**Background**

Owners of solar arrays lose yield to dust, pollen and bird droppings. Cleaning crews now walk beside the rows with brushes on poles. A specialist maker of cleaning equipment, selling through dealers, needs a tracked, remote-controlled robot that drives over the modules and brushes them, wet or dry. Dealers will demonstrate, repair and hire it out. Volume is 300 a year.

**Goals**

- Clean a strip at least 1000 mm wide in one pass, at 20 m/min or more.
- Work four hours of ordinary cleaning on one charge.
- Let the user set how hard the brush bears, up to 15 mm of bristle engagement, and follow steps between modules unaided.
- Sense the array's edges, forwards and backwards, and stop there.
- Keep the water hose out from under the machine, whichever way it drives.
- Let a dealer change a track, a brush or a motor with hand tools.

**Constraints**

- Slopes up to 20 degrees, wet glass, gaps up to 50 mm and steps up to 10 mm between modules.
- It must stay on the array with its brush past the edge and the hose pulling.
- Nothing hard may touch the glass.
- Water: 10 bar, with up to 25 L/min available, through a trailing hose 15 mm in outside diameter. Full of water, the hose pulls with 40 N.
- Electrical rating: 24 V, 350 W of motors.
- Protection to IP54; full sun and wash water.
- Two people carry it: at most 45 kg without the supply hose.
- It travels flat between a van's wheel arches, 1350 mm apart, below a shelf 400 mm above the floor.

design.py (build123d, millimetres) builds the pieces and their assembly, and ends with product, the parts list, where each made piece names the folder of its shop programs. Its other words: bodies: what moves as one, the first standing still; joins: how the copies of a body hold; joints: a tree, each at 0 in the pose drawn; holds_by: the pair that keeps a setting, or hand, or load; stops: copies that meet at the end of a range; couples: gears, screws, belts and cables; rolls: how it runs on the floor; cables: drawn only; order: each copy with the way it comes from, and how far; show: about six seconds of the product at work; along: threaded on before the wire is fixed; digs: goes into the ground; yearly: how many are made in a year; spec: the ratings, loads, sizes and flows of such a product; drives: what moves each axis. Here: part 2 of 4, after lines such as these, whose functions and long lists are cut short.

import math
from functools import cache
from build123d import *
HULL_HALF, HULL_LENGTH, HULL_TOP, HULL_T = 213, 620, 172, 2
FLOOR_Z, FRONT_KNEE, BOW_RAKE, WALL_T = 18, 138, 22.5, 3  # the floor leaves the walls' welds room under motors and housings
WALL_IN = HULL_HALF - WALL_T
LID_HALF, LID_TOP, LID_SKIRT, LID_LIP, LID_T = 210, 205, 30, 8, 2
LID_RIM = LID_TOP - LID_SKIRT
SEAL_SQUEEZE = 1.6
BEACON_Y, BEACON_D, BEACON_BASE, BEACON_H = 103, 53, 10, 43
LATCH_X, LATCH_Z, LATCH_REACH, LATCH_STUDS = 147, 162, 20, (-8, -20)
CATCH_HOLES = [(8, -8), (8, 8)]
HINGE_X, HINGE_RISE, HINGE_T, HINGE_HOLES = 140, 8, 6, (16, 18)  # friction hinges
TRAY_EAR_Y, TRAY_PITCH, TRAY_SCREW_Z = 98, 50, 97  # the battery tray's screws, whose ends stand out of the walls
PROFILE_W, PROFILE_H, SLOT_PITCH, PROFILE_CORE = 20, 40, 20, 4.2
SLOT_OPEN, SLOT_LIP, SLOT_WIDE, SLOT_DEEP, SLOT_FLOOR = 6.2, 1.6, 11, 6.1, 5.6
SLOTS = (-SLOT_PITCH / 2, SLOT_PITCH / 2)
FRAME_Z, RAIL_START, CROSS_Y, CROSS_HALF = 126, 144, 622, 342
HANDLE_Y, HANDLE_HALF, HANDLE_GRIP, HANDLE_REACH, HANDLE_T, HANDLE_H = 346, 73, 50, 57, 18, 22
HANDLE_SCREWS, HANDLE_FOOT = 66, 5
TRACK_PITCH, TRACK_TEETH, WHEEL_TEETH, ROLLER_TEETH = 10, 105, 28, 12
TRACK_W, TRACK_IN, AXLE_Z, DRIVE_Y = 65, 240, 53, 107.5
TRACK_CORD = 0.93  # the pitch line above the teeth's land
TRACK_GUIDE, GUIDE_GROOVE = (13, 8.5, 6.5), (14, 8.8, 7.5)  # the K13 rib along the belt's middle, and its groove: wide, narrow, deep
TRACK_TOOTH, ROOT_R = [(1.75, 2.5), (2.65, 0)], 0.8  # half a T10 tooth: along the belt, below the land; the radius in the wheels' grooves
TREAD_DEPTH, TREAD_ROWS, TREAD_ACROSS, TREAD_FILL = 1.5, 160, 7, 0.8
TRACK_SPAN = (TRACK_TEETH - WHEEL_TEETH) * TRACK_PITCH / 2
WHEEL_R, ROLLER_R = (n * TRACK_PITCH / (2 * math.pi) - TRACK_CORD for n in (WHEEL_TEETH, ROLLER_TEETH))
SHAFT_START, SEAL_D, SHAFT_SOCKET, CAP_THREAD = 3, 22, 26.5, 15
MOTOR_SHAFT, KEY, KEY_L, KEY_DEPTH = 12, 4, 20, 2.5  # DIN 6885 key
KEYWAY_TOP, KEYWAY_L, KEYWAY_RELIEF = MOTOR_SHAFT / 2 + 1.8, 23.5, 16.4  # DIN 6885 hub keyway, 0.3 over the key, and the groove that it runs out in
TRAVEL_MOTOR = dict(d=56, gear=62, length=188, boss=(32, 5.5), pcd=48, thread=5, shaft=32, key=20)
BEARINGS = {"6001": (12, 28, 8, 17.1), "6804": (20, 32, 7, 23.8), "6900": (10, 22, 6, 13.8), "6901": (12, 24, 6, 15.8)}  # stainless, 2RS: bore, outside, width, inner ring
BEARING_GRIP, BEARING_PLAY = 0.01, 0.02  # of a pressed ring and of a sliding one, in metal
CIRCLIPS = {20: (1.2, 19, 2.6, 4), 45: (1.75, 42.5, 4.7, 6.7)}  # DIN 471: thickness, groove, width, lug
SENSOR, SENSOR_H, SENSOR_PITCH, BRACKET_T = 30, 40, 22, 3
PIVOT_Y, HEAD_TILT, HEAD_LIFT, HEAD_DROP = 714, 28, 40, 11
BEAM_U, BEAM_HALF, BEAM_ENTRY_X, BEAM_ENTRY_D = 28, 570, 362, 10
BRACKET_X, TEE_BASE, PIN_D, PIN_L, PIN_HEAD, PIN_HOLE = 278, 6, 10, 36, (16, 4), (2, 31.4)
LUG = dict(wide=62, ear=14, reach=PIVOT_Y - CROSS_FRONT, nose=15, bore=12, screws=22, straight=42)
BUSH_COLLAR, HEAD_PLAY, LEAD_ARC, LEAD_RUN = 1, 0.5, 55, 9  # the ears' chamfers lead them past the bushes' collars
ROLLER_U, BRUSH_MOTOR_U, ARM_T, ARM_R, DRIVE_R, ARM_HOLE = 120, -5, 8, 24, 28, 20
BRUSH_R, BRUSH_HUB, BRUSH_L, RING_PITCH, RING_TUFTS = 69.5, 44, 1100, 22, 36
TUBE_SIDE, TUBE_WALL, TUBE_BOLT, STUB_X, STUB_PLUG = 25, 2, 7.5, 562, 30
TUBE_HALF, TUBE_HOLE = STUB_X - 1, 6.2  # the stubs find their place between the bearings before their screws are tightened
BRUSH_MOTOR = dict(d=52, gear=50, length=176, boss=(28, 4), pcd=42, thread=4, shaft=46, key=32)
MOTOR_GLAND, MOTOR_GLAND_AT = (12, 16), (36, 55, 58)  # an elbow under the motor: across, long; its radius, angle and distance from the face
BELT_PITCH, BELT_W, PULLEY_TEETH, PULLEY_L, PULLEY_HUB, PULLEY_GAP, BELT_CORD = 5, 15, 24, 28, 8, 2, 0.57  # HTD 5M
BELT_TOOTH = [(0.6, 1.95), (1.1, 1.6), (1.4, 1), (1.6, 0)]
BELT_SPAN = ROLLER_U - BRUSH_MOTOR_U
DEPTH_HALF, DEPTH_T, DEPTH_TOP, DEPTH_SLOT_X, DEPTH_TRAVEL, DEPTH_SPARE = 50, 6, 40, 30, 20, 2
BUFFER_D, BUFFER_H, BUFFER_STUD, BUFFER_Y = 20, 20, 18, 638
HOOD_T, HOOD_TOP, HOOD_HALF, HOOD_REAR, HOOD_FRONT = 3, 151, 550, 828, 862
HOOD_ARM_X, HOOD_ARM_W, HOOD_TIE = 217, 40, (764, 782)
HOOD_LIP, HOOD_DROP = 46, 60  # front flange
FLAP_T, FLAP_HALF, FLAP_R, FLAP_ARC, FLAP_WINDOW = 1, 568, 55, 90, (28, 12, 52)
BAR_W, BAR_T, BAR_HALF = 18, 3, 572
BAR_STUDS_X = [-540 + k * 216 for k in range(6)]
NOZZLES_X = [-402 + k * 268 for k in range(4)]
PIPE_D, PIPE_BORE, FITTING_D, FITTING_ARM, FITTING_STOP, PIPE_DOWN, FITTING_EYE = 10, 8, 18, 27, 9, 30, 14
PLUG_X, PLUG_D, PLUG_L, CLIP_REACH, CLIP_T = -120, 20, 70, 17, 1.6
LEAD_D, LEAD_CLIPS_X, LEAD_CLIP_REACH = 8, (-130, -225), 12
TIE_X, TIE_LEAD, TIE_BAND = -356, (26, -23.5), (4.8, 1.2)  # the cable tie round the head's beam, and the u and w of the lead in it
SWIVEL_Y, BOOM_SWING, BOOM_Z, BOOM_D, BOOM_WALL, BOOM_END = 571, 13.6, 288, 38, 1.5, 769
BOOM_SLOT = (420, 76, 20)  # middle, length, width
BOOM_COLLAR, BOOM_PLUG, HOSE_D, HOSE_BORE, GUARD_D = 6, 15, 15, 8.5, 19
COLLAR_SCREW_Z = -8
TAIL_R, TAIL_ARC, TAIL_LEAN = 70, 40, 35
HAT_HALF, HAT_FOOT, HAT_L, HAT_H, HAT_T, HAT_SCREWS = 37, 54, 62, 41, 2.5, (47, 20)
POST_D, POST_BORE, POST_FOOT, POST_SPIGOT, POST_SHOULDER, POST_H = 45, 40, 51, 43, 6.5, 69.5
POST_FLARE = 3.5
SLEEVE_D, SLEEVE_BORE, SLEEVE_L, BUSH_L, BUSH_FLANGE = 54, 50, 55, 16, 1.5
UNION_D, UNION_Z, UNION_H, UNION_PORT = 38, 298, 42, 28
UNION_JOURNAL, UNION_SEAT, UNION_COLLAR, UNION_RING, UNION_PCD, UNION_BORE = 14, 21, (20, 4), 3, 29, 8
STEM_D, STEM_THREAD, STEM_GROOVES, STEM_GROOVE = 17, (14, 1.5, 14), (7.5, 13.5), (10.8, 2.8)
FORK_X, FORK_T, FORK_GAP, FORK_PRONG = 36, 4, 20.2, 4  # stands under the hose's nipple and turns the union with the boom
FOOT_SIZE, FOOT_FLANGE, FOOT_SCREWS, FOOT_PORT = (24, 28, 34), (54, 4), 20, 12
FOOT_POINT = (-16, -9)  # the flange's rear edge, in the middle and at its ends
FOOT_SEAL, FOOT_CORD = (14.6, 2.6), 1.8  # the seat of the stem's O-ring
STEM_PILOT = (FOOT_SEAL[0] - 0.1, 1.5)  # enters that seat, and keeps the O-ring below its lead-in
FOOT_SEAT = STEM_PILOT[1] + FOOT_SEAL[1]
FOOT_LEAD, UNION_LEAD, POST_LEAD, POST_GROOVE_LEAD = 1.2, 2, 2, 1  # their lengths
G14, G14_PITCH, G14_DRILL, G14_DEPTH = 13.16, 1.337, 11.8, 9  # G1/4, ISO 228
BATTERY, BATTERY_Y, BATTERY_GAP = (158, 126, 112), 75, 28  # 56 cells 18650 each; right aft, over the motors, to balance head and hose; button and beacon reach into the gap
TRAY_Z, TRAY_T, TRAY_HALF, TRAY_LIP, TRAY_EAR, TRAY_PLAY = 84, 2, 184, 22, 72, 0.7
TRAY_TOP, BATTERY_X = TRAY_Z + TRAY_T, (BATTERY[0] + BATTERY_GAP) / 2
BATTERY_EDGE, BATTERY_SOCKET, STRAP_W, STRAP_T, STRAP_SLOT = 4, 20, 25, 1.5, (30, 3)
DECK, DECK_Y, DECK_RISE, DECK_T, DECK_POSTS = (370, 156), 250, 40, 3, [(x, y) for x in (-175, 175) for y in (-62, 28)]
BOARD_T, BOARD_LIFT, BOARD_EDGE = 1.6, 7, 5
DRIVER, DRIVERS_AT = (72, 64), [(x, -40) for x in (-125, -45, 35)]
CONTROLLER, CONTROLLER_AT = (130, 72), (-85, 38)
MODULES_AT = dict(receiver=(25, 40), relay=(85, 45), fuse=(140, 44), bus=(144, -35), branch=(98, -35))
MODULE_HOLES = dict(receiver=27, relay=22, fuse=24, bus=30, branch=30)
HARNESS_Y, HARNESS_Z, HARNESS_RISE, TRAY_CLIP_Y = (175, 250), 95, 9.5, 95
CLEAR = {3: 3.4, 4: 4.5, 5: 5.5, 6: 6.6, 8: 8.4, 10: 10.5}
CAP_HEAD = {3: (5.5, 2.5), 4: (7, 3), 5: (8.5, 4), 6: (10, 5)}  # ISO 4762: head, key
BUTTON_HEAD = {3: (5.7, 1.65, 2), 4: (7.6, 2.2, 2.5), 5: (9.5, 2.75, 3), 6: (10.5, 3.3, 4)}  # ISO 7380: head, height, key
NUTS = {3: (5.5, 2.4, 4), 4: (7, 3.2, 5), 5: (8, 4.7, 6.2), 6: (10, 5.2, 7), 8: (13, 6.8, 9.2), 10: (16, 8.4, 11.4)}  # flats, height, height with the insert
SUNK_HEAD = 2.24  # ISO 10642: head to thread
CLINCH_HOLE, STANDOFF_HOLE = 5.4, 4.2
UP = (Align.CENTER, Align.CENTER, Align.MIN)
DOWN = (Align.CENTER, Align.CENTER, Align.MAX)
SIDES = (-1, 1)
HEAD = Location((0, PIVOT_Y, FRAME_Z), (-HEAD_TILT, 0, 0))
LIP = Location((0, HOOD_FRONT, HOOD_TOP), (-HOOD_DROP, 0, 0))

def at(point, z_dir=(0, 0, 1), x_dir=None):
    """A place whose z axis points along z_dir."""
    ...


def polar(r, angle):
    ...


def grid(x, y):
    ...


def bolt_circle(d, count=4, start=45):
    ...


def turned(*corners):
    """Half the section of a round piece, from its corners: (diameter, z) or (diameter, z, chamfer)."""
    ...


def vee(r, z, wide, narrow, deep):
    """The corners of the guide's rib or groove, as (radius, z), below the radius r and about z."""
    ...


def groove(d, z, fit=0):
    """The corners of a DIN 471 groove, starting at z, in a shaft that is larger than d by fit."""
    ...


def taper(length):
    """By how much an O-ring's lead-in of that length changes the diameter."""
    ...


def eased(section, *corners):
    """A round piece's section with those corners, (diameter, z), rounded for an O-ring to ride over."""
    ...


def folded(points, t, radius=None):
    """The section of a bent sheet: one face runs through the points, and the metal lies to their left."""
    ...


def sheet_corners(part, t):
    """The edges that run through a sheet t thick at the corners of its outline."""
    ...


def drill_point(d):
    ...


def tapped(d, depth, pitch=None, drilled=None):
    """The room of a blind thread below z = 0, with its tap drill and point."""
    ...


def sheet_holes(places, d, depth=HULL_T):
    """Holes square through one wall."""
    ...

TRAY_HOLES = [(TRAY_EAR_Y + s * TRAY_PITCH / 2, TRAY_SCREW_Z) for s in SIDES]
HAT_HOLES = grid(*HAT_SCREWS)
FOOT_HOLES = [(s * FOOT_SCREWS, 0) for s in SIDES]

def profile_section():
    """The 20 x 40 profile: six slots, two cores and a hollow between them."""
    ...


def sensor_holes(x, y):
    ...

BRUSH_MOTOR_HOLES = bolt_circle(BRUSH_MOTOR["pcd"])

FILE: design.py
@cache
def make_brush_tube():
    with BuildPart() as tube:
        with BuildSketch():
            Rectangle(TUBE_SIDE, TUBE_SIDE)
            Rectangle(TUBE_SIDE - 2 * TUBE_WALL, TUBE_SIDE - 2 * TUBE_WALL, mode=Mode.SUBTRACT)
        extrude(amount=TUBE_HALF, both=True)
        with Locations(*[at((0, 0, s * (STUB_X - TUBE_BOLT)), (0, 1, 0)) for s in SIDES]):
            Hole(TUBE_HOLE / 2)
    return tube.part


STUB_SEAT = BEAM_HALF - STUB_X
PULLEY_X = BEAM_HALF + ARM_T + PULLEY_GAP
STUB_KEY = PULLEY_X + PULLEY_L / 2 - STUB_X
PLUG_FIT = TUBE_SIDE - 2 * TUBE_WALL - 0.2


def stub(end, driven):
    plug = [(TUBE_SIDE, -STUB_PLUG, 2.5)] if driven else [(PLUG_FIT, -STUB_PLUG, 1), (PLUG_FIT, 0), (TUBE_SIDE, 0)]
    seat, past = MOTOR_SHAFT + BEARING_GRIP, STUB_SEAT + ARM_T
    journal = [(seat, STUB_SEAT), (seat, past), (MOTOR_SHAFT - 0.02, past + 1), (MOTOR_SHAFT - 0.02, end, 0.6)] if driven else [(seat, STUB_SEAT), (seat, end, 0.6)]
    with BuildPart() as part:
        revolve(turned(
            (0, -STUB_PLUG), *plug, (TUBE_SIDE, 3, 0.5), (15, 3), (15, STUB_SEAT),
            *journal, (0, end),
        ), Axis.Z)
        if driven:
            with BuildSketch():  # four flats drive the square tube
                Circle(TUBE_SIDE)
                Rectangle(PLUG_FIT, PLUG_FIT, mode=Mode.SUBTRACT)
            extrude(amount=-STUB_PLUG, mode=Mode.SUBTRACT)
            with BuildSketch(Plane.YZ.offset(MOTOR_SHAFT / 2 - KEY_DEPTH)):
                with Locations((0, STUB_KEY)):
                    SlotOverall(KEY_L, KEY, rotation=90)
            extrude(amount=KEY, mode=Mode.SUBTRACT)
        with Locations(at((0, 0, -TUBE_BOLT), (0, 1, 0))):
            Hole(2.5)
    return part.part


@cache
def make_drive_stub():
    return stub(STUB_KEY + PULLEY_L / 2 + 1, True)


@cache
def make_idle_stub():
    return stub(STUB_SEAT + ARM_T - 1, False)


def on_head(u, w):
    """The y and z of a point of the head."""
    point = (HEAD * Location((0, u, w))).position
    return point.Y, point.Z


def level_with(u, z):
    """The y and z at which the head's plane u reaches the height z."""
    y0, z0 = on_head(u, 0)
    return y0 + (z - z0) * math.tan(math.radians(HEAD_TILT)), z


FOOT_Z = FRAME_Z - PROFILE_H / 2 - BUFFER_H


@cache
def make_depth_plate():
    face = BEAM_U - DEPTH_T
    with BuildPart() as plate:
        section = folded([on_head(face, DEPTH_TOP), level_with(face, FOOT_Z), (BUFFER_Y - 14, FOOT_Z)], DEPTH_T, 1.5 * DEPTH_T)
        extrude(Plane.YZ * section, DEPTH_HALF, both=True)
        fillet(sheet_corners(plate, DEPTH_T).group_by(Axis.Y)[0], 5)
        with BuildSketch(Plane(HEAD * at((0, face, 0), (0, -1, 0)))):
            with Locations(*[(s * DEPTH_SLOT_X, (DEPTH_TRAVEL - DEPTH_SPARE) / 2) for s in SIDES]):
                SlotOverall(SLOT_PITCH + DEPTH_TRAVEL + DEPTH_SPARE + 5, CLEAR[5], rotation=90)
            with Locations(*[(s * DEPTH_HALF, DEPTH_TOP) for s in SIDES]):
                Rectangle(10, 10, rotation=45)
        extrude(amount=-DEPTH_T, mode=Mode.SUBTRACT)
        with Locations((0, BUFFER_Y, FOOT_Z)):
            Hole(CLEAR[6] / 2, DEPTH_T)
    return plate.part


HOOD_SCREWS = [HEAD * at((s * HOOD_ARM_X, BEAM_U - HOOD_T, w), (0, -1, 0)) for s in SIDES for w in SLOTS]
FITTING_HOLES = [LIP * Location((x, PIPE_DOWN - FITTING_EYE, 0)) for x in NOZZLES_X]
BAR_HOLES = [(x, HOOD_REAR + BAR_W / 2) for x in BAR_STUDS_X]


@cache
def make_hood():
    face, (run, drop) = BEAM_U - HOOD_T, polar(HOOD_LIP, -HOOD_DROP)
    inner, outer = HOOD_ARM_X - HOOD_ARM_W / 2, HOOD_ARM_X + HOOD_ARM_W / 2
    with BuildPart() as hood:
        line = [(HOOD_FRONT + run, HOOD_TOP + drop), (HOOD_FRONT, HOOD_TOP), level_with(face, HOOD_TOP), on_head(face, -PROFILE_H / 2)]
        extrude(Plane.YZ * folded(line, HOOD_T, 4), HOOD_HALF, both=True)
        with BuildSketch():  # two arms and the tie between them are left standing
            for x, y0, y1, wide in [(s * (outer + 200), PIVOT_Y, HOOD_REAR, 400) for s in SIDES] + [(0, PIVOT_Y, HOOD_TIE[0], 2 * inner), (0, HOOD_TIE[1], HOOD_REAR, 2 * inner)]:
                with Locations((x, (y0 + y1) / 2)):
                    Rectangle(wide, y1 - y0)
        extrude(amount=HOOD_TOP, mode=Mode.SUBTRACT)
        fillet(sheet_corners(hood, HOOD_T).filter_by(lambda edge: abs(edge.center().X) > HOOD_HALF - 1), 5)
        add(sheet_holes(HOOD_SCREWS, CLEAR[5], HOOD_T) + sheet_holes(FITTING_HOLES, CLEAR[4], HOOD_T), mode=Mode.SUBTRACT)
        add(sheet_holes([at((x, y, HOOD_TOP)) for x, y in BAR_HOLES], CLEAR[4], HOOD_T), mode=Mode.SUBTRACT)
    return hood.part


@cache
def make_splash_flap():
    axis, (wide, start, end) = Axis((0, 0, -FLAP_R), (-1, 0, 0)), FLAP_WINDOW
    with BuildPart() as flap:
        with BuildSketch(Plane.XZ) as edge:
            Rectangle(2 * FLAP_HALF, FLAP_T, align=(Align.CENTER, Align.MIN))
        extrude(amount=HOOD_FRONT - HOOD_REAR)
        revolve(edge.sketch, axis, FLAP_ARC)
        with BuildSketch(Plane(Location((0, 0, -FLAP_R), (-start, 0, 0)) * at((0, 0, FLAP_R), (0, -1, 0)))):
            Rectangle(wide, 4 * FLAP_T)
        revolve(axis=axis, revolution_arc=end - start, mode=Mode.SUBTRACT)  # the feed tee stands in this window
        with Locations(*[(x, y - HOOD_FRONT, FLAP_T) for x, y in BAR_HOLES]):
            Hole(CLEAR[4] / 2, FLAP_T)
    return flap.part


@cache
def make_clamp_bar():
    with BuildPart() as bar:
        with BuildSketch():
            RectangleRounded(2 * BAR_HALF, BAR_W, 3)
            with Locations(*[(x, 0) for x in BAR_STUDS_X]):
                Circle(2, mode=Mode.SUBTRACT)
        extrude(amount=BAR_T)
    return bar.part


INNER_PIPE, OUTER_PIPE = NOZZLES_X[2] - 2 * FITTING_STOP, NOZZLES_X[3] - NOZZLES_X[2] - 2 * FITTING_STOP


def pipe(length):
    with BuildPart() as part:
        with BuildSketch():
            Circle(PIPE_D / 2)
            Circle(PIPE_BORE / 2, mode=Mode.SUBTRACT)
        extrude(amount=length)
    return part.part


@cache
def make_inner_pipe():
    return pipe(INNER_PIPE)


@cache
def make_outer_pipe():
    return pipe(OUTER_PIPE)


# ---------------------------------------------------------------- boom and water union


@cache
def make_swivel_bracket():
    line = [(HAT_FOOT, HAT_T), (HAT_HALF, HAT_T), (HAT_HALF, HAT_H), (-HAT_HALF, HAT_H), (-HAT_HALF, HAT_T), (-HAT_FOOT, HAT_T)]
    with BuildPart() as bracket:
        extrude(Plane.XZ * folded(line, HAT_T), HAT_L / 2, both=True)
        ends = bracket.edges().filter_by(Axis.Z).group_by(Axis.X)
        fillet(ends[0] + ends[-1], 4)
        with Locations((0, 0, HAT_H)):
            Hole((POST_SPIGOT + 0.3) / 2)
        with Locations(*HAT_HOLES):
            Hole(CLEAR[5] / 2)
    return bracket.part


POST_CLIP = POST_SHOULDER + SLEEVE_L + 2 * BUSH_FLANGE + 0.2


@cache
def make_swivel_post():
    (journal, _), *clip_groove = groove(POST_D, POST_CLIP, -0.1)
    below_groove, below_end = (journal, POST_CLIP - POST_GROOVE_LEAD), (journal, POST_H - POST_LEAD)
    with BuildPart() as post:  # the drag rings are led over its end, and then out of the circlip's groove
        section = turned(
            (POST_BORE, -HAT_T), (POST_SPIGOT, -HAT_T, 0.4), (POST_SPIGOT, 0), (POST_FOOT + 2 * POST_FLARE, 0), (POST_FOOT + 2 * POST_FLARE, 0.5), (POST_FOOT, POST_FLARE + 0.5),
            (POST_FOOT, POST_SHOULDER, 0.5), (journal, POST_SHOULDER), below_groove, (journal - taper(POST_GROOVE_LEAD), POST_CLIP), *clip_groove,
            below_end, (journal - taper(POST_LEAD), POST_H), (POST_BORE, POST_H, 0.4),
        )
        revolve(eased(section, below_groove, below_end), Axis.Z)
    return post.part


@cache
def make_boom_sleeve():
    with BuildPart() as sleeve:
        revolve(turned((SLEEVE_BORE, 0, 0.4), (SLEEVE_D, 0), (SLEEVE_D, SLEEVE_L, 0.4), (SLEEVE_BORE, SLEEVE_L, 0.4)), Axis.Z)
    return sleeve.part


@cache
def make_swivel_bush():
    d, bore = SLEEVE_BORE + 0.08, POST_D + 0.2
    with BuildPart() as bush:
        revolve(turned((bore, -BUSH_L, 0.4), (d, -BUSH_L, 0.6), (d, 0), (SLEEVE_D - 1, 0), (SLEEVE_D - 1, BUSH_FLANGE), (bore, BUSH_FLANGE, 0.4)), Axis.Z)
    return bush.part


BOOM_START = 18


@cache
def make_boom_tube():
    with BuildPart() as tube:
        with BuildSketch(Plane.YZ.offset(BOOM_START)):
            Circle(BOOM_D / 2)
            Circle(BOOM_D / 2 - BOOM_WALL, mode=Mode.SUBTRACT)
        extrude(amount=BOOM_END - BOOM_START)
        Cylinder(SLEEVE_D / 2, 2 * BOOM_D, mode=Mode.SUBTRACT)  # coped to the sleeve
        with BuildSketch():
            with Locations((BOOM_SLOT[0], 0)):
                SlotOverall(*BOOM_SLOT[1:])
        extrude(amount=BOOM_D, mode=Mode.SUBTRACT)  # the hose goes in here
        with Locations(at((BOOM_END + COLLAR_SCREW_Z, 0, 0), (0, 0, 1))):
            Cylinder(CLEAR[3] / 2, BOOM_D, align=DOWN, mode=Mode.SUBTRACT)
    return tube.part


HOSE_Z = UNION_Z + UNION_PORT - BOOM_Z


@cache
def make_union_fork():
    """It is welded across the top of the boom, whose axis is z."""
    foot = 0.75 * BOOM_D / 2
    with BuildPart() as fork:
        with BuildSketch() as flat:
            with Locations((0, foot)):
                Rectangle(FORK_GAP + 2 * FORK_PRONG, HOSE_Z + FORK_PRONG - foot, align=(Align.CENTER, Align.MIN))
            Circle(BOOM_D / 2, mode=Mode.SUBTRACT)
            with Locations((0, HOSE_Z + FORK_GAP / 2)):
                SlotCenterToCenter(FORK_GAP, FORK_GAP, rotation=90, mode=Mode.SUBTRACT)
            fillet(flat.vertices().group_by(Axis.Y)[-1], 1.5)
        extrude(amount=FORK_T)
    return fork.part


@cache
def make_boom_collar():
    plug = BOOM_D - 2 * BOOM_WALL - 0.2
    with BuildPart() as collar:
        revolve(turned((GUARD_D, -BOOM_PLUG, 1), (plug, -BOOM_PLUG, 1), (plug, 0), (BOOM_D, 0), (BOOM_D, BOOM_COLLAR, 1), (GUARD_D, BOOM_COLLAR, 1)), Axis.Z)
        with Locations(at((0, 0, COLLAR_SCREW_Z), (0, 1, 0))):
            Cylinder(1.5, BOOM_D, align=DOWN, mode=Mode.SUBTRACT)
    return collar.part


FOOT_THREAD, FOOT_DRILLED = STEM_THREAD[2] + 1, FOOT_SIZE[2] - FOOT_PORT + 3


def side_port(place, depth):
    """A G1/4 port, drilled to the given depth."""
    return tapped(G14, G14_DEPTH, G14_PITCH, depth).moved(place)


@cache
def make_union_foot():
    (wide, deep, high), (point, ends), half = FOOT_SIZE, FOOT_POINT, FOOT_FLANGE[0] / 2
    ways = [tapped(STEM_THREAD[0], FOOT_THREAD, STEM_THREAD[1], FOOT_DRILLED).moved(Location((0, 0, high))), side_port(at((0, deep / 2, FOOT_PORT), (0, 1, 0)), deep / 2)]
    with BuildPart() as foot:
        with BuildSketch():
            Polygon((0, point), (half, ends), (half, deep / 2), (-half, deep / 2), (-half, ends), align=None)
        extrude(amount=FOOT_FLANGE[1])
        with BuildSketch():
            Circle(wide / 2)
            Rectangle(wide, deep / 2, align=(Align.CENTER, Align.MIN))
        extrude(amount=high)
        with Locations(*FOOT_HOLES):
            Hole(CLEAR[5] / 2)
        add(ways, mode=Mode.SUBTRACT)
        throat, floor = (FOOT_SEAL[0], high - FOOT_LEAD), high - FOOT_SEAT
        seat = turned((0, floor), (FOOT_SEAL[0], floor), throat, (FOOT_SEAL[0] + taper(FOOT_LEAD), high), (0, high))
        revolve(eased(seat, throat), Axis.Z, mode=Mode.SUBTRACT)
    return foot.part


STEM_COLLAR = UNION_Z - LID_TOP - FOOT_SIZE[2] + 0.1
STEM_L = STEM_COLLAR + UNION_SEAT - 1
STEM_RELIEF, STEM_FLATS = (11.7, STEM_PILOT[1] + 3), (14, 14, 10, 5)  # flats: across, middle, length, run-out


@cache
def make_union_stem():
    (d, _, long), (collar, thick), (floor, wide), journal = STEM_THREAD, UNION_COLLAR, STEM_GROOVE, UNION_JOURNAL - 0.06
    grooves = [corner for z in STEM_GROOVES for z in [STEM_COLLAR + z] for corner in ((journal, z), (floor, z), (floor, z + wide), (journal, z + wide))]
    with BuildPart() as stem:
        revolve(turned(
            (UNION_BORE, -long), (d, -long, 1), (d, -STEM_RELIEF[1]), (STEM_RELIEF[0], -STEM_RELIEF[1]), (STEM_RELIEF[0], -STEM_PILOT[1]),
            (STEM_PILOT[0], -STEM_PILOT[1]), (STEM_PILOT[0], 0), (STEM_D, 0), (STEM_D, STEM_COLLAR),
            (collar, STEM_COLLAR), (collar, STEM_COLLAR + thick - 0.2), (journal, STEM_COLLAR + thick - 0.2), *grooves, (journal, STEM_L, 0.8), (UNION_BORE, STEM_L),
        ), Axis.Z)
        with BuildSketch(Plane.YZ):  # for a spanner
            flats, middle, straight, r = STEM_FLATS
            with Locations(*[(s * (flats / 2 + r), middle) for s in SIDES]):
                SlotCenterToCenter(straight, 2 * r, rotation=90)
        extrude(amount=STEM_D, both=True, mode=Mode.SUBTRACT)
    return stem.part


UNION_WAY = (10, UNION_PORT + 4)
RING_THREAD = 7


@cache
def make_union_head():
    (collar, deep), (way, top) = UNION_COLLAR, UNION_WAY
    ways = [tapped(3, RING_THREAD).moved(at((x, y, 0), (0, 0, -1))) for x, y in bolt_circle(UNION_PCD, 3, 90)]
    ways.append(side_port(at((0, -UNION_D / 2, UNION_PORT), (0, -1, 0)), UNION_D / 2 - 2))
    throat = (UNION_JOURNAL, deep + UNION_LEAD)
    with BuildPart() as head:
        section = turned(
            (collar + 0.4, 0), (UNION_D, 0, 0.4), (UNION_D, UNION_H, 0.8), (0, UNION_H), (0, top + drill_point(way)), (way, top), (way, UNION_SEAT),
            (UNION_JOURNAL, UNION_SEAT), throat, (UNION_JOURNAL + taper(UNION_LEAD), deep), (collar + 0.4, deep),
        )
        revolve(eased(section, throat), Axis.Z)
        add(ways, mode=Mode.SUBTRACT)
    return head.part


@cache
def make_union_ring():
    with BuildPart() as ring:
        with BuildSketch():
            Circle(UNION_D / 2)
            Circle(STEM_D / 2 + 0.15, mode=Mode.SUBTRACT)
            with Locations(*bolt_circle(UNION_PCD, 3, 90)):
                Circle(CLEAR[3] / 2, mode=Mode.SUBTRACT)
        extrude(amount=-UNION_RING)
    return ring.part


# ---------------------------------------------------------------- inside the hull


def channel(half, lip):
    return folded([(-half, lip), (-half, 0), (half, 0), (half, lip)], TRAY_T)


@cache
def make_battery_tray():
    """It bridges the motors, and hangs between the side walls by two ears."""
    long, wide = STRAP_SLOT
    with BuildPart() as tray:
        extrude(Plane.YZ * channel(BATTERY[1] / 2 + TRAY_T + TRAY_PLAY, TRAY_LIP), TRAY_HALF, both=True)
        extrude(Plane.XZ.offset(BATTERY_Y - TRAY_EAR_Y) * channel(WALL_IN, TRAY_LIP), TRAY_EAR / 2, both=True)
        fillet(sheet_corners(tray, TRAY_T).group_by(Axis.Z)[-1], 4)
        with BuildSketch():  # a strap comes up at each end of a pack
            with Locations(*[(s * BATTERY_X + k * (BATTERY[0] + wide) / 2, 0) for s in SIDES for k in SIDES]):
                SlotOverall(long, wide, rotation=90)
        extrude(amount=TRAY_T, mode=Mode.SUBTRACT)
        with Locations(*[at((0, y - BATTERY_Y, z - TRAY_Z), (1, 0, 0)) for y, z in TRAY_HOLES]):
            Hole(CLEAR[4] / 2)
    return tray.part


def board_holes(size, centre=(0, 0)):
    return [(centre[0] + x, centre[1] + y) for x, y in grid(size[0] / 2 - BOARD_EDGE, size[1] / 2 - BOARD_EDGE)]


BOARD_POSTS = [hole for centre in DRIVERS_AT for hole in board_holes(DRIVER, centre)] + board_holes(CONTROLLER, CONTROLLER_AT)
MODULE_SCREWS = [(x, y + s * MODULE_HOLES[name]) for name, (x, y) in MODULES_AT.items() for s in SIDES]


@cache
def make_deck():
    with BuildPart() as deck:
        with BuildSketch():
            RectangleRounded(*DECK, 6)
            for spots, d in ((DECK_POSTS, CLEAR[4]), (BOARD_POSTS, STANDOFF_HOLE), (MODULE_SCREWS, CLINCH_HOLE)):
                with Locations(*spots):
                    Circle(d / 2, mode=Mode.SUBTRACT)
        extrude(amount=-DECK_T)
    return deck.part


def board(size):
    with BuildPart() as part:
        with BuildSketch():
            RectangleRounded(*size, 2)
            with Locations(*board_holes(size)):
                Circle(1.6, mode=Mode.SUBTRACT)
        extrude(amount=BOARD_T)
    return part.part


@cache
def make_driver_board():
    return board(DRIVER)


@cache
def make_controller_board():
    return board(CONTROLLER)


# ---------------------------------------------------------------- standard parts


def hexagon(flats, z0, z1):
    return Solid.extrude(Face(Wire.make_polygon([(x, y, z0) for x, y in bolt_circle(2 * flats / math.sqrt(3), 6, 30)])), (0, 0, z1 - z0))


def round_part(*corners, plus=(), less=()):
    with BuildPart() as part:
        revolve(turned(*corners), Axis.Z)
        for extra, mode in ((plus, Mode.ADD), (less, Mode.SUBTRACT)):
            if extra:
                add(extra, mode=mode)
    return part.part


@cache
def make_ring(bore, outside, high):
    return round_part((bore, 0), (outside, 0), (outside, high), (bore, high))


def shank(d, length):
    return (0, -length), (d, -length, min(0.12 * d, 0.6)), (d, 0)


@cache
def make_cap_screw(d, length):
    head, key = CAP_HEAD[d]
    return round_part(*shank(d, length), (head, 0), (head, d, d / 10), (0, d), less=[hexagon(key, 0.45 * d, d)])


@cache
def make_button_screw(d, length):
    head, high, key = BUTTON_HEAD[d]
    return round_part(*shank(d, length), (head, 0), (head, 0.15 * high), (0.9 * head, 0.4 * high), (0.7 * head, 0.75 * high), (0.42 * head, high), (0, high), less=[hexagon(key, 0.4 * high, high)])


@cache
def make_sunk_screw(d, length):
    return round_part(*shank(d, length)[:2], (d, d * (1 - SUNK_HEAD) / 2), (d * SUNK_HEAD, 0), (0, 0), less=[hexagon(BUTTON_HEAD[d][2], -0.44 * d, 0)])


@cache
def make_hex_bolt(d, length):
    return round_part(*shank(d, length), (0, 0), plus=[hexagon(NUTS[d][0], 0, 0.7 * d)])


@cache
def make_set_screw(d, length):
    return round_part(*shank(d, length), (0, 0), less=[hexagon(d / 2, -2, 0)])

@cache
def make_nut(d, flats=None, high=None):
    with BuildPart() as nut:
        add(hexagon(flats or NUTS[d][0], 0, high or NUTS[d][1]))
        Hole(d / 2)
    return nut.part


@cache
def make_lock_nut(d):
    flats, high, top = NUTS[d]
    return round_part((0, high), (0.94 * flats, high), (0.94 * flats, top, 0.07 * flats), (0, top), plus=[hexagon(flats, 0, high)], less=[Solid.make_cylinder(d / 2, top)])


@cache
def make_clinch_nut():
    return round_part((4, -0.9), (CLINCH_HOLE, -0.9), (CLINCH_HOLE, 0), (7.9, 0), (7.9, 2), (4, 2))


@cache
def make_stud(d, length):
    return round_part((0, 0), (d, 0), (d, length, min(0.12 * d, 0.6)), (0, length))


@cache
def make_pillar(d, flats, length):
    with BuildPart() as pillar:
        add(hexagon(flats, 0, length))
        with Locations((0, 0, 0), (0, 0, length)):
            Cylinder(d / 2, 2 * PILLAR_THREAD, mode=Mode.SUBTRACT)
    return pillar.part


PILLAR_THREAD = 14


@cache
def make_slot_nut():
    with BuildPart() as nut:
        with BuildSketch(Plane.YZ.offset(-4.5)):
            Polygon((-5, 0), (-5, -2.1), (-4, -3.1), (4, -3.1), (5, -2.1), (5, 0), (2.9, 0), (2.9, 1.3), (-2.9, 1.3), (-2.9, 0), align=None)
        extrude(amount=12.5)
        with Locations((5.3, 0, SLOT_LIP + 1.5 - SLOT_DEEP)):
            Sphere(1.5)  # the sprung ball presses on the slot's floor, and keeps the nut where it is put
        Hole(2.5)
    return nut.part


@cache
def make_circlip(d):
    thick, floor, wide, lug = CIRCLIPS[d]
    with BuildPart() as ring:
        with BuildSketch():
            with Locations((0, 0.2 * wide)):
                Circle(floor / 2 + 0.8 * wide)
            Rectangle(3 * lug, floor, align=(Align.CENTER, Align.MAX))
            Circle(floor / 2 + lug, mode=Mode.INTERSECT)
            Circle(floor / 2, mode=Mode.SUBTRACT)
            Rectangle(0.8 * lug, floor, align=(Align.CENTER, Align.MAX), mode=Mode.SUBTRACT)
            with Locations(*[polar((floor + lug) / 2, s * math.degrees(math.asin(1.9 * lug / (floor + lug))) - 90) for s in SIDES]):
                Circle(0.22 * lug, mode=Mode.SUBTRACT)
        extrude(amount=thick)
    return ring.part


@cache
def make_inner_ring(size):
    bore, _, wide, inner = BEARINGS[size]
    return round_part((bore, 0, 0.3), (inner, 0), (inner, wide), (bore, wide, 0.3))


@cache
def make_outer_ring(size):
    bore, outside, wide, inner = BEARINGS[size]
    land = outside - (inner - bore) * 0.9
    return round_part((inner + 0.1, 0.3), (land, 0.3), (land, 0), (outside, 0, 0.3), (outside, wide, 0.3), (land, wide), (land, wide - 0.3), (inner + 0.1, wide - 0.3))


@cache
def make_key():
    with BuildPart() as key:
        with BuildSketch():
            SlotOverall(KEY_L, KEY)
        extrude(amount=KEY)
    return key.part


@cache
def make_shaft_seal():
    seat = BEARINGS["6804"][1] + 0.2
    return round_part((seat - 3, 0), (seat, 0, 0.4), (seat, 7), (SEAL_D + 1, 7), (SEAL_D - 0.4, 2), (SEAL_D + 3, 1), (SEAL_D + 3.5, 5.5), (seat - 3, 5.5))


@cache
def make_o_ring(bore, cord):
    with BuildPart() as ring:
        Torus((bore + cord) / 2, cord / 2)
    return ring.part


@cache
def make_pivot_bush():
    return round_part((PIN_D, -LUG["ear"]), (LUG["bore"], -LUG["ear"], 0.4), (LUG["bore"], 0), (18, 0), (18, BUSH_COLLAR), (PIN_D, BUSH_COLLAR))


@cache
def make_ring_clip():
    with BuildPart() as clip:
        with Locations((0, 0, 2)):
            Cylinder(PIN_HOLE[0] / 2, 20)
        with Locations(at((0, 0, 0), (1, 0, 0))):
            Torus(11, 0.6)
    return clip.part


@cache
def make_profile_cap():
    with BuildPart() as cap:
        with BuildSketch():
            RectangleRounded(PROFILE_W, PROFILE_H, 1.5)
        extrude(amount=3)
        chamfer(cap.edges().group_by(Axis.Z)[-1], 0.8)
        with Locations(*[(0, y) for y in SLOTS]):
            Cylinder(PROFILE_CORE / 2 + 0.05, 7, align=DOWN)
    return cap.part


@cache
def make_handle():
    slant = (HANDLE_HALF - HANDLE_GRIP) / HANDLE_REACH
    half, inside = HANDLE_HALF - 9, HANDLE_REACH - HANDLE_T / 2
    with BuildPart() as handle:
        with BuildLine():
            path = FilletPolyline((-half - 10 * slant, 0, -10), (slant * inside - half, 0, inside), (half - slant * inside, 0, inside), (half + 10 * slant, 0, -10), radius=16)
        with BuildSketch(Plane(path @ 0, (0, 1, 0), path % 0)):
            RectangleRounded(HANDLE_H, HANDLE_T, 6)
        sweep(path=path)
        split(bisect_by=Plane.XY)
        with Locations(*[(s * HANDLE_SCREWS, 0, HANDLE_FOOT) for s in SIDES]):
            Cylinder(4.8, HANDLE_REACH, align=UP, mode=Mode.SUBTRACT)
            Hole(CLEAR[5] / 2)
    return handle.part


def loop_point(s, r, span, pitch_r):
    """The point s along a belt's pitch line, from the top of its first pulley, at the radius r; and the way out of the loop there."""
    turn = math.pi * pitch_r
    s %= 2 * (span + turn)
    if s >= span + turn:
        (x, y), angle = loop_point(s - span - turn, r, span, pitch_r)
        return (span - x, -y), angle + 180
    angle = 90 - math.degrees(max(s - span, 0) / pitch_r)
    x, y = polar(r, angle)
    return (min(s, span) + x, y), angle


def belt_section(span, pitch, teeth, land, back, tooth):
    """A toothed belt round two equal pulleys."""
    pitch_r, form = teeth * pitch / (2 * math.pi), [(-along, deep) for along, deep in tooth[::-1]] + tooth
    inside = [loop_point(k * pitch + along, land - deep, span, pitch_r)[0] for k in range(round(2 * span / pitch) + teeth) for along, deep in form]
    outside = SlotCenterToCenter(span, 2 * back, mode=Mode.PRIVATE).wire().moved(Location((span / 2, 0, 0)))
    return Face(outside, [Wire.make_polygon(inside)])


@cache
def make_track():
    pitch_r, base = WHEEL_R + TRACK_CORD, AXLE_Z - TREAD_DEPTH
    step, across = TRACK_TEETH * TRACK_PITCH / TREAD_ROWS, TRACK_W / TREAD_ACROSS
    long, wide = TREAD_FILL * step, TREAD_FILL * across / 2
    diamond = Solid.extrude(Face(Wire.make_polygon([(-0.5, -long, 0), (-0.5, 0, -wide), (-0.5, long, 0), (-0.5, 0, wide)])), (TREAD_DEPTH + 0.5, 0, 0))
    tread = []
    for row in range(TREAD_ROWS):
        (x, y), angle = loop_point(row * step, base, TRACK_SPAN, pitch_r)
        sunk = Location((-0.3 * (angle % 180 != 90), 0, 0))
        tread += [diamond.moved(Location((x, y, (k + 0.5 + row % 2 / 2) * across), (0, 0, angle)) * sunk) for k in range(TREAD_ACROSS - row % 2)]
    section = belt_section(TRACK_SPAN, TRACK_PITCH, WHEEL_TEETH, WHEEL_R, base, TRACK_TOOTH)
    corners = vee(WHEEL_R, TRACK_W / 2, *TRACK_GUIDE)
    loops = [SlotCenterToCenter(TRACK_SPAN, 2 * r, mode=Mode.PRIVATE).wire().moved(Location((TRACK_SPAN / 2, 0, z))) for r, z in corners]
    guide = Solid.extrude(Face(SlotCenterToCenter(TRACK_SPAN, 2 * pitch_r, mode=Mode.PRIVATE).wire().moved(Location((TRACK_SPAN / 2, 0, corners[0][1])))), (0, 0, TRACK_GUIDE[0])) - Solid.make_loft(loops, ruled=True)
    return Solid.extrude(section, (0, 0, TRACK_W)).fuse(guide).fuse(*tread)


PULLEY_R = PULLEY_TEETH * BELT_PITCH / (2 * math.pi) - BELT_CORD


@cache
def make_brush_belt():
    section = belt_section(BELT_SPAN, BELT_PITCH, PULLEY_TEETH, PULLEY_R, PULLEY_R + 1.7, BELT_TOOTH)
    with BuildPart() as belt:
        extrude(section, BELT_W / 2, dir=(0, 0, 1), both=True)
    return belt.part


PULLEY_FACE = PULLEY_L - PULLEY_HUB


@cache
def make_pulley(flanged):
    with BuildPart() as pulley:
        with BuildSketch():
            Circle(PULLEY_R)
            with PolarLocations(PULLEY_R, PULLEY_TEETH):
                RectangleRounded(4.4, 3.3, 1.4, mode=Mode.SUBTRACT)
        extrude(amount=PULLEY_FACE)
        if flanged:
            with Locations((0, 0, 0), (0, 0, PULLEY_FACE - 1.5)):
                Cylinder(21, 1.5, align=UP)
        Cylinder(13.5, PULLEY_L, align=UP)
        Hole(MOTOR_SHAFT / 2)
        Box(KEYWAY_TOP, KEY, PULLEY_L, align=(Align.MIN, Align.CENTER, Align.MIN), mode=Mode.SUBTRACT)
        with Locations(at((0, 0, PULLEY_L - PULLEY_HUB / 2), (0, 1, 0))):
            Cylinder(2.5, 20, align=UP, mode=Mode.SUBTRACT)
    return pulley.part


MOTOR_THREAD = 10


def motor_case(d, gear, length, boss, pcd, thread, **_):
    """Gearbox, motor and end cap behind the face z = 0."""
    cap, pilot = 32 - length, boss[0] - 0.03
    with BuildPart() as case:
        revolve(turned(
            (0, -MOTOR_THREAD), (MOTOR_SHAFT + 0.1, -MOTOR_THREAD), (MOTOR_SHAFT + 0.1, boss[1]), (pilot, boss[1], 0.4), (pilot, 0), (d, 0, 0.5), (d, -gear, 0.5),
            (d - 3, -gear), (d - 3, cap), (d, cap, 0.5), (d, -length, 2), (0, -length),
        ), Axis.Z)
        with Locations(*bolt_circle(pcd)):
            Cylinder(thread / 2, MOTOR_THREAD, align=DOWN, mode=Mode.SUBTRACT)
    return case.part


def motor_shaft(shaft, key, **_):
    with BuildPart() as part:
        revolve(turned((0, 0.1 - MOTOR_THREAD), (MOTOR_SHAFT - BEARING_PLAY, 0.1 - MOTOR_THREAD), (MOTOR_SHAFT - BEARING_PLAY, shaft, 0.5), (0, shaft)), Axis.Z)
        with BuildSketch(Plane.YZ.offset(MOTOR_SHAFT / 2 - KEY_DEPTH)):
            with Locations((0, key)):
                SlotOverall(KEY_L, KEY, rotation=90)
        extrude(amount=KEY, mode=Mode.SUBTRACT)
    return part.part


@cache
def make_travel_motor():
    return motor_case(**TRAVEL_MOTOR)


@cache
def make_travel_motor_shaft():
    return motor_shaft(**TRAVEL_MOTOR)


@cache
def make_brush_motor():
    case, end, (d, long), (r, angle, back) = motor_case(**BRUSH_MOTOR), -BRUSH_MOTOR["length"], MOTOR_GLAND, MOTOR_GLAND_AT
    heads = [make_button_screw(4, 4).moved(at((x, y, end), (0, 0, -1))) for x, y in BRUSH_MOTOR_HOLES]
    with BuildPart() as motor:
        add(case)
        add(heads)
        with Locations((0, 0, end)):
            Cone(6.5, 8, 3, align=DOWN)  # over the rotor's bearing
        with Locations(at((0, 0, -back), (*polar(1, angle), 0), (0, 0, 1))):
            Cylinder(d / 2 + 1, r + d / 2 + 2, align=UP)
        add(hexagon(d, -long, 0).moved(Location((*polar(r, angle), -back))))
    return motor.part


@cache
def make_brush_motor_shaft():
    return motor_shaft(**BRUSH_MOTOR)


@cache
def make_brush_roller():
    """Rings of nylon tufts in a core with a square bore; the tufts fan out and are trimmed to one diameter."""
    def diamond(r, around, along):
        return Wire.make_polygon([(r, -around, 0), (r, 0, -along), (r, around, 0), (r, 0, along)])

    tuft = Solid.make_loft([diamond(BRUSH_HUB / 2 - 2, 2.2, 3), diamond(BRUSH_R + 1, 12, RING_PITCH / 2 - 0.2)], ruled=True)
    with BuildPart() as ring:
        with PolarLocations(0, RING_TUFTS, 180 / RING_TUFTS):
            add(tuft)
        Cylinder(BRUSH_R, RING_PITCH, mode=Mode.INTERSECT)
        Cylinder(BRUSH_HUB / 2, RING_PITCH)
        Box(TUBE_SIDE + 0.2, TUBE_SIDE + 0.2, RING_PITCH, mode=Mode.SUBTRACT)
    start, *_, end = ring.faces().sort_by(Axis.Z)
    rings = [Location((0, 0, (k + 0.5) * RING_PITCH)) for k in range(BRUSH_L // RING_PITCH)]
    skin = [face.moved(place) for place in rings for face in ring.faces() if face not in (start, end)]
    return Solid(Shell([start.moved(rings[0]), *skin, end.moved(rings[-1])]))


@cache
def make_buffer(d, high, thread, stud):
    return round_part(*shank(thread, stud), (d, 0), (d, high, d / 10), (0, high))


@cache
def make_lid_seal():
    with BuildPart() as seal:
        for z, high, outer, inner in ((HULL_TOP, LID_RIM - HULL_TOP + SEAL_SQUEEZE, (0, 0.2), (7, 6)), (HULL_TOP, -8, (WALL_T, HULL_T), (7, 6))):
            with BuildSketch(Plane.XY.offset(z)):
                with Locations((0, HULL_LENGTH / 2)):
                    Rectangle(2 * (HULL_HALF - outer[0]), HULL_LENGTH - 2 * outer[1])
                    Rectangle(2 * (HULL_HALF - inner[0]), HULL_LENGTH - 2 * inner[1], mode=Mode.SUBTRACT)
            extrude(amount=high)
    return seal.part


def hinge_leaf(side, low, high):
    with BuildPart() as leaf:
        with BuildSketch():
            with Locations((side * 16.7, 0)):
                RectangleRounded(16.6, 60, 2)
            with Locations((side * 5, (low + high) / 2)):
                Rectangle(10, high - low)
        extrude(amount=HINGE_T)
        with Locations(at((0, low, HINGE_RISE), (0, 1, 0))):
            Cylinder(HINGE_RISE, high - low, align=UP)
            Cylinder(4 + 0.02 * (side > 0), 59, align=UP, mode=Mode.ADD if side < 0 else Mode.SUBTRACT)
        if side < 0:
            with Locations((HINGE_RISE - HINGE_T, (low + high) / 2, HINGE_RISE + 5)):  # the open lid rests on this rib
                Box(5, high - low, 9, align=(Align.MAX, Align.CENTER, Align.MIN))
        with Locations(*[(side * HINGE_HOLES[0], s * HINGE_HOLES[1], HINGE_T) for s in SIDES]):
            CounterSinkHole(CLEAR[5] / 2, 5 * SUNK_HEAD / 2, counter_sink_angle=90)
    return leaf.part


@cache
def make_fixed_leaf():
    return hinge_leaf(-1, -30, 7)


@cache
def make_lid_leaf():
    return hinge_leaf(1, 7.2, 30)


LATCH_PIVOT, BAIL_PIVOT, BAIL_WIRE, BAIL_HALF = (0, 7), (-6, 5), 2.5, 14.5


@cache
def make_latch_base():
    with BuildPart() as base:
        with BuildSketch(Plane.XZ):
            with Locations(LATCH_PIVOT):
                Circle(4)
            Rectangle(8, LATCH_PIVOT[1], align=(Align.CENTER, Align.MIN))
        extrude(amount=6.3, both=True)
        with Locations((0, 0, 1)):
            Box(10, 10.6, 20, align=UP, mode=Mode.SUBTRACT)
        with Locations((-11, 0, 0)):
            Box(30, 12.6, 1, align=UP)
        with Locations(at((LATCH_PIVOT[0], 0, LATCH_PIVOT[1]), (0, 1, 0))):
            Cylinder(1.5, 17)
        with Locations(*[(x, 0, 0) for x in LATCH_STUDS]):
            Cylinder(2, 8, align=DOWN)
    return base.part


@cache
def make_latch_lever():
    with BuildPart() as lever:
        with BuildSketch(Plane.XZ):
            Polygon((4, 4), (4, 12.5), (-24, 12.5), (-32, 14.5), (-32, 13.5), (-24, 11.5), (-8, 2.5), (0, 2.5), align=None)
        extrude(amount=7.5, both=True)
        with BuildSketch():
            with Locations((-12, 0)):
                SlotOverall(40, 15)
            Rectangle(10, 15)
        extrude(amount=20, mode=Mode.INTERSECT)
        with Locations((-10, 0, 11.5), (22, 0, 20)):
            Box(40, 13, 20, align=DOWN, mode=Mode.SUBTRACT)
        for (x, z), d in ((LATCH_PIVOT, 3), (BAIL_PIVOT, BAIL_WIRE)):
            with Locations(at((x, 0, z), (0, 1, 0))):
                Hole(d / 2 + 0.05)
    return lever.part


@cache
def make_latch_bail():
    (x, z), end = BAIL_PIVOT, LATCH_REACH + BAIL_WIRE / 2
    with BuildPart() as bail:
        with BuildLine():
            path = FilletPolyline((x, -6.5, z), (x, -BAIL_HALF, z), (end, -BAIL_HALF, z), (end, BAIL_HALF, z), (x, BAIL_HALF, z), (x, 6.5, z), radius=2.5)
        with BuildSketch(Plane(path @ 0, (1, 0, 0), path % 0)):
            Circle(BAIL_WIRE / 2)
        sweep(path=path)
        with Locations(*[at((x + 4 + 2 * k, s * BAIL_HALF, z), (1, 0, 0)) for s in SIDES for k in range(9)]):  # the two springs
            Cylinder(3.5, 1.4)
    return bail.part


@cache
def make_catch_plate():
    with BuildPart() as catch:
        with Locations((5.5, 0, 0)):
            Box(13, 26, 1, align=UP)
        fillet(catch.edges().filter_by(Axis.Z), 2)
        with BuildSketch(Plane.XZ):
            Polygon((0, 0), (0, 6.5), (1.2, 7.7), (0.5, 8.4), (-1, 7), (-1, 0), align=None)
        extrude(amount=9, both=True)
        with Locations(*CATCH_HOLES):
            Hole(CLEAR[3] / 2)
    return catch.part


@cache
def make_button_body():
    with BuildPart() as body:
        revolve(turned((0, -30), (19, -30), (19, -16), (22, -16), (22, 0), (42, 0), (42, 2.2, 0.8), (20, 2.2), (20, -7), (0, -7)), Axis.Z)
        with Locations(*[(x, y, -30) for x, y in bolt_circle(11, 4, 0)]):
            Box(2.8, 0.6, 7, align=DOWN)
    return body.part


@cache
def make_button_cap():
    """A mushroom head, which stays clear of the collar when it is pressed."""
    return round_part((0, -4), (19.9, -4), (19.9, 7), (28, 7), (32, 10), (32, 17), (28, 21), (18, 23.5), (0, 24))


@cache
def make_beacon_base():
    return round_part((0, -22), (18, -22), (18, -14), (22, -14), (22, 0), (BEACON_D - 1, 0), (BEACON_D - 1, BEACON_BASE), (0, BEACON_BASE))


@cache
def make_beacon_dome():
    with BuildPart() as dome:
        with Locations((0, 0, BEACON_BASE)):
            Cylinder(BEACON_D / 2, BEACON_H - BEACON_BASE, align=UP)
        fillet(dome.edges().group_by(Axis.Z)[-1], 23)
    return dome.part


GLANDS = {12: (15, 21, 18), 16: (19, 23, 22)}  # flats, height, flats of the locknut


@cache
def make_gland(d, cable):
    flats, high, _ = GLANDS[d]
    return round_part((0, -8), (d, -8), (d, 0), (flats, 0), (flats, high, 2.5), (0, high), plus=[hexagon(flats + 0.1, 1, 5), hexagon(flats + 0.1, 8, high - 5)], less=[Solid.make_cylinder(cable / 2, 40, Plane.XY.offset(-9))])


@cache
def make_vent():
    return round_part((0, -8), (16, -8), (16, 0), (18, 0), (18, 8, 1), (0, 8), plus=[hexagon(19, 0, 4)])


CHARGE_BACK = 20


@cache
def make_charge_socket():
    """With its cap screwed on."""
    return round_part((0, -CHARGE_BACK), (13, -CHARGE_BACK), (13, -10), (16, -10), (16, 0), (20, 0), (20, 2), (17, 2), (17, 3), (19, 3), (19, 11, 1), (0, 11))


@cache
def make_aerial():
    return round_part((0, -9), (6.35, -9), (6.35, 0), (8, 0), (8, 3), (10, 3), (8, 42, 1.5), (0, 42), plus=[hexagon(10, 0, 3)])


@cache
def make_edge_sensor():
    with BuildPart() as sensor:
        with BuildSketch():
            RectangleRounded(SENSOR, SENSOR, 3)
        extrude(amount=6 - SENSOR_H)
        Cylinder(11, SENSOR_H, align=DOWN)  # the transducer looks down
        with Locations(*sensor_holes(0, 0)):
            Cylinder(1.5, 8, align=DOWN, mode=Mode.SUBTRACT)
    return sensor.part


@cache
def make_battery():
    with BuildPart() as pack:
        Box(*BATTERY, align=UP)
        fillet(pack.edges(), BATTERY_EDGE)
        with Locations((0, BATTERY[1] / 2, BATTERY[2] - BATTERY_SOCKET)):
            Box(24, 16, 14)  # keyed XT90 socket
        with Locations((0, 12 - BATTERY[1] / 2, BATTERY[2])):
            Box(90, 14, 24, mode=Mode.SUBTRACT)  # grip
    return pack.part


@cache
def make_battery_strap():
    with BuildPart() as strap:
        with BuildSketch(Plane.XZ) as loop:
            Rectangle(BATTERY[0], TRAY_T + BATTERY[2], align=(Align.CENTER, Align.MIN))
            fillet(loop.vertices().group_by(Axis.Y)[-1], BATTERY_EDGE)
            inside = loop.face()
            offset(amount=STRAP_T)
            add(inside, mode=Mode.SUBTRACT)
        extrude(amount=STRAP_W / 2, both=True)
    return strap.part


MODULES = dict(receiver=(30, 44, 14), relay=(30, 32, 38), fuse=(58, 36, 24), bus=(38, 48, 20), branch=(44, 48, 24))
MODULE_EAR = 3


@cache
def make_module(name, terminals):
    size, reach = MODULES[name], MODULE_HOLES[name]
    with BuildPart() as module:
        Box(*size, align=UP)
        fillet(module.edges().filter_by(Axis.Z), 2)
        with BuildSketch():
            SlotCenterToCenter(2 * reach, 10, rotation=90)
            with Locations(*[(0, s * reach) for s in SIDES]):
                Circle(CLEAR[4] / 2, mode=Mode.SUBTRACT)
        extrude(amount=MODULE_EAR)
        with Locations(*[(x, y, size[2]) for x, y in terminals]):
            Box(7, 7, 4, align=UP)
    return module.part


TERMINALS = dict(
    receiver=((0, -14), (0, 14)), relay=((-8, -9), (8, -9), (0, 9)), fuse=tuple((x, y) for x in (-21, -7, 7, 21) for y in (-10, 10)),
    bus=tuple((x, y) for x in (-9, 9) for y in (-14, 14)), branch=(*((-12, y) for y in (-16.5, -5.5, 5.5, 16.5)), (12, 0)),
)


@cache
def make_plug_half():
    return round_part((0, 0), (PLUG_D, 0), (PLUG_D, PLUG_L / 2 - 10), (15, PLUG_L / 2 - 8), (13, PLUG_L / 2), (0, PLUG_L / 2))


@cache
def make_p_clip(d, reach):
    with BuildPart() as clip:
        with BuildSketch(Plane.YZ):
            with Locations((-reach, d / 2 + CLIP_T)):
                Circle(d / 2 + CLIP_T)
                Circle(d / 2, mode=Mode.SUBTRACT)
            with Locations((6 - (reach + 6) / 2, CLIP_T / 2)):
                Rectangle(reach + 6, CLIP_T)
        extrude(amount=6, both=True)
        Hole(CLEAR[5] / 2)
    return clip.part


@cache
def make_cable_tie():
    """It is drawn tight round the head's beam and the brush motor's lead."""
    wide, thick = TIE_BAND
    beam = profile_section().face().outer_wire().moved(Location((BEAM_U + PROFILE_W / 2, 0)))
    inside = Face(Wire.make_convex_hull([*beam.edges().filter_by(GeomType.CIRCLE), Edge.make_circle(LEAD_D / 2).moved(Location(TIE_LEAD))]))
    with BuildPart() as tie:
        with BuildSketch():
            add(inside)
            offset(amount=thick)
            with Locations((BEAM_U - 3, SLOTS[1])):
                Rectangle(6, 7)  # its head
            add(inside, mode=Mode.SUBTRACT)
        extrude(amount=wide / 2, both=True)
    return tie.part


@cache
def make_harness_clip():
    with BuildPart() as clip:
        Box(20, 20, 1.5, align=UP)
        with Locations(at((0, 0, HARNESS_RISE), (0, 1, 0))):
            Cylinder(8.5, 8)
            Hole(7)
    return clip.part


NOZZLE_THREAD, NOZZLE_SEAT = 9.73, 22  # G1/8


def push_in_tee(branch, socket, deep, eye):
    with BuildPart() as fitting:
        Sphere(8)
        arms = [(at((0, 0, 0), (s, 0, 0)), FITTING_ARM, PIPE_D - 0.1, FITTING_ARM - FITTING_STOP) for s in SIDES] + [(at((0, 0, 0), (0, 1, 0)), branch, socket, deep)]
        for place, length, _, _ in arms:
            add(Solid.revolve(turned((0, 0), (14, 0), (14, 8), (FITTING_D, 10), (FITTING_D, length - 4), (14, length - 3), (14, length - 1.5), (FITTING_D - 1, length - 1.5), (FITTING_D - 1, length), (0, length)), 360, Axis.Z).moved(place))
        if eye:
            with BuildSketch(Plane.XY.offset(-FITTING_D / 2)):
                with Locations((0, -FITTING_EYE / 2)):
                    SlotCenterToCenter(FITTING_EYE, 10, rotation=90)
                with Locations((0, -FITTING_EYE)):
                    Circle(CLEAR[4] / 2, mode=Mode.SUBTRACT)
            extrude(amount=5)
        with Locations(at((0, 0, 0), (1, 0, 0))):
            Hole(PIPE_BORE / 2)
        with Locations(arms[2][0]):
            Cylinder(PIPE_BORE / 2 - 0.5, branch, align=UP, mode=Mode.SUBTRACT)
        for place, length, d, depth in arms:
            with Locations(place * Location((0, 0, length))):
                Cylinder(d / 2, depth, align=DOWN, mode=Mode.SUBTRACT)
    return fitting.part


@cache
def make_nozzle_tee():
    return push_in_tee(NOZZLE_SEAT, NOZZLE_THREAD, 9, True)


@cache
def make_feed_tee():
    return push_in_tee(FITTING_ARM, PIPE_D, FITTING_ARM - FITTING_STOP, False)


@cache
def make_pipe_plug():
    deep = FITTING_ARM - FITTING_STOP
    return round_part((0, -deep), (PIPE_D, -deep, 0.6), (PIPE_D, 1), (12, 1), (12, 5, 1), (0, 5))


@cache
def make_nozzle():
    slit = Solid.make_box(12, 1.6, 3, Plane((-6, -0.8, 9)))
    return round_part((0, -7), (NOZZLE_THREAD, -7, 0.6), (NOZZLE_THREAD, 0), (9, 0), (9, 11, 1.5), (0, 11), plus=[hexagon(12, 0, 6)], less=[slit, Solid.make_cylinder(3, 13, Plane.XY.offset(-7)), Solid.make_cylinder(1, 12)])


def water_way(d):
    return Solid.make_cylinder(d / 2, 200, Plane.XY.offset(-100))


OUTLET_L = 24


@cache
def make_outlet_fitting():
    socket = Solid.make_cylinder(PIPE_D / 2, 21, Plane.XY.offset(OUTLET_L - 21))
    return round_part((0, -7), (G14, -7, 0.6), (G14, 0), (16.8, 0), (16.8, 21), (13, 21), (13, 22.5), (16, 22.5), (16, OUTLET_L), (0, OUTLET_L), plus=[hexagon(17, 0, 5.5)], less=[water_way(7.5), socket])


NIPPLE_HEX, TAIL_NUT, BARB_L, FERRULE_L = 26, 12, 24, 26
HOSE_START = UNION_D / 2 + NIPPLE_HEX + TAIL_NUT
GUARD_OUT, TAIL_STRAIGHT, CLAMP_BAND = 32, 18, 9


@cache
def make_hose_nipple():
    return round_part((0, -7), (G14, -7, 0.6), (G14, NIPPLE_HEX + 7, 0.6), (0, NIPPLE_HEX + 7), plus=[hexagon(17, 0, NIPPLE_HEX)], less=[water_way(7.5)])


@cache
def make_hose_tail():
    """A brass G1/4 nut on a barb; the hose ends at z = 0."""
    thread = Solid.make_cylinder(G14 / 2, 8, Plane.XY.offset(-TAIL_NUT))
    return round_part((0, -3), (16, -3), (16, 0), (HOSE_BORE + 0.4, 0), (HOSE_BORE + 0.4, BARB_L - 8, 0.6), (0, BARB_L - 8), plus=[hexagon(17, -TAIL_NUT, -3)], less=[water_way(7), thread])


def hose_end():
    """Where the hose's tail ends, in the boom's frame, looking back up the hose."""
    run, drop = TAIL_R * math.tan(math.radians(TAIL_ARC / 2)), Vector(0, *polar(1, TAIL_LEAN - 90))
    corner = Vector(BOOM_END + BOOM_COLLAR + GUARD_OUT + run + 1, 0, 0)
    way = Vector(1, 0, 0) * math.cos(math.radians(TAIL_ARC)) + drop * math.sin(math.radians(TAIL_ARC))
    return corner, at(corner + way * (run + TAIL_STRAIGHT), -way, way.cross(Vector(0, 0, 1)))


@cache
def make_hose():
    (corner, end), lie = hose_end(), (BOOM_D + HOSE_D) / 2 + 0.1
    with BuildPart() as hose:
        with BuildLine():
            path = FilletPolyline((HOSE_START, 0, HOSE_Z), (110, 0, HOSE_Z), (260, 0, lie), (BOOM_SLOT[0] - 16, 0, lie), (BOOM_SLOT[0] + 62, 0, 0), corner, end.position, radius=TAIL_R)
        with BuildSketch(Plane(path @ 0, (0, 1, 0), path % 0)):
            Circle(HOSE_D / 2)
            Circle(HOSE_BORE / 2, mode=Mode.SUBTRACT)
        sweep(path=path)
    return hose.part


@cache
def make_hose_ferrule():
    d, bore = HOSE_D + 1.4, HOSE_D - 0.6
    crimps = [corner for k in range(3) for z in [5 + 6.5 * k] for corner in ((d, z), (d - 1, z + 1), (d - 1, z + 2), (d, z + 3))]
    return round_part((bore, 0), (d, 0), *crimps, (d, FERRULE_L), (bore, FERRULE_L))


GUARD_IN = BOOM_PLUG + 5


@cache
def make_hose_guard():
    ribs = [corner for k in range(6) for z in [8 + 4 * k] for corner in ((GUARD_D, z), (GUARD_D - 2.4, z + 1), (GUARD_D, z + 2))]
    back = -BOOM_COLLAR - BOOM_PLUG
    barb = [(HOSE_D, -BOOM_COLLAR - GUARD_IN), (GUARD_D - 1, -BOOM_COLLAR - GUARD_IN), (GUARD_D + 3, back), (GUARD_D + 0.3, back), (GUARD_D + 0.3, 0), (GUARD_D, 0)]  # catches behind the collar
    return round_part(*barb, *ribs, (GUARD_D - 1, GUARD_OUT), (HOSE_D, GUARD_OUT))


@cache
def make_hose_clamp():
    with BuildPart() as clamp:
        with Locations(at((HOSE_D / 2 + 3, 0, CLAMP_BAND / 2), (0, 1, 0))):
            Cylinder(3.5, 12)
        Cylinder(HOSE_D / 2 + 0.7, CLAMP_BAND, align=UP)
        Hole(HOSE_D / 2 - 0.2)
    return clamp.part


# ---------------------------------------------------------------- where each copy stands


def across(x, spots, way=1, x_dir=None):
    """Places on both sides, left first, at the distance x from the middle; their z axes point outward, or inward for way = -1."""
    return [at((s * x, y, z), (s * way, 0, 0), x_dir) for s in SIDES for y, z in spots]


def along(places, *steps):
    """Each place, moved by each step along its own z axis."""
    return [place * Location((0, 0, step)) for place in places for step in steps]


def behind(places, t):
    """The far face of a wall t thick, looking away from it."""
    return [place * Location((0, 0, -t), (180, 0, 0)) for place in places]


def in_slot(screws, t):
    """The slot nuts of screws that clamp t to a profile."""
    return along(screws, -t - SLOT_LIP)


def within(frame, places):
    return [frame * (place if isinstance(place, Location) else Location(place)) for place in places]


def keyed(shafts, z):
    return [shaft * at((MOTOR_SHAFT / 2 - KEY_DEPTH, 0, z), (1, 0, 0), (0, 0, 1)) for shaft in shafts]
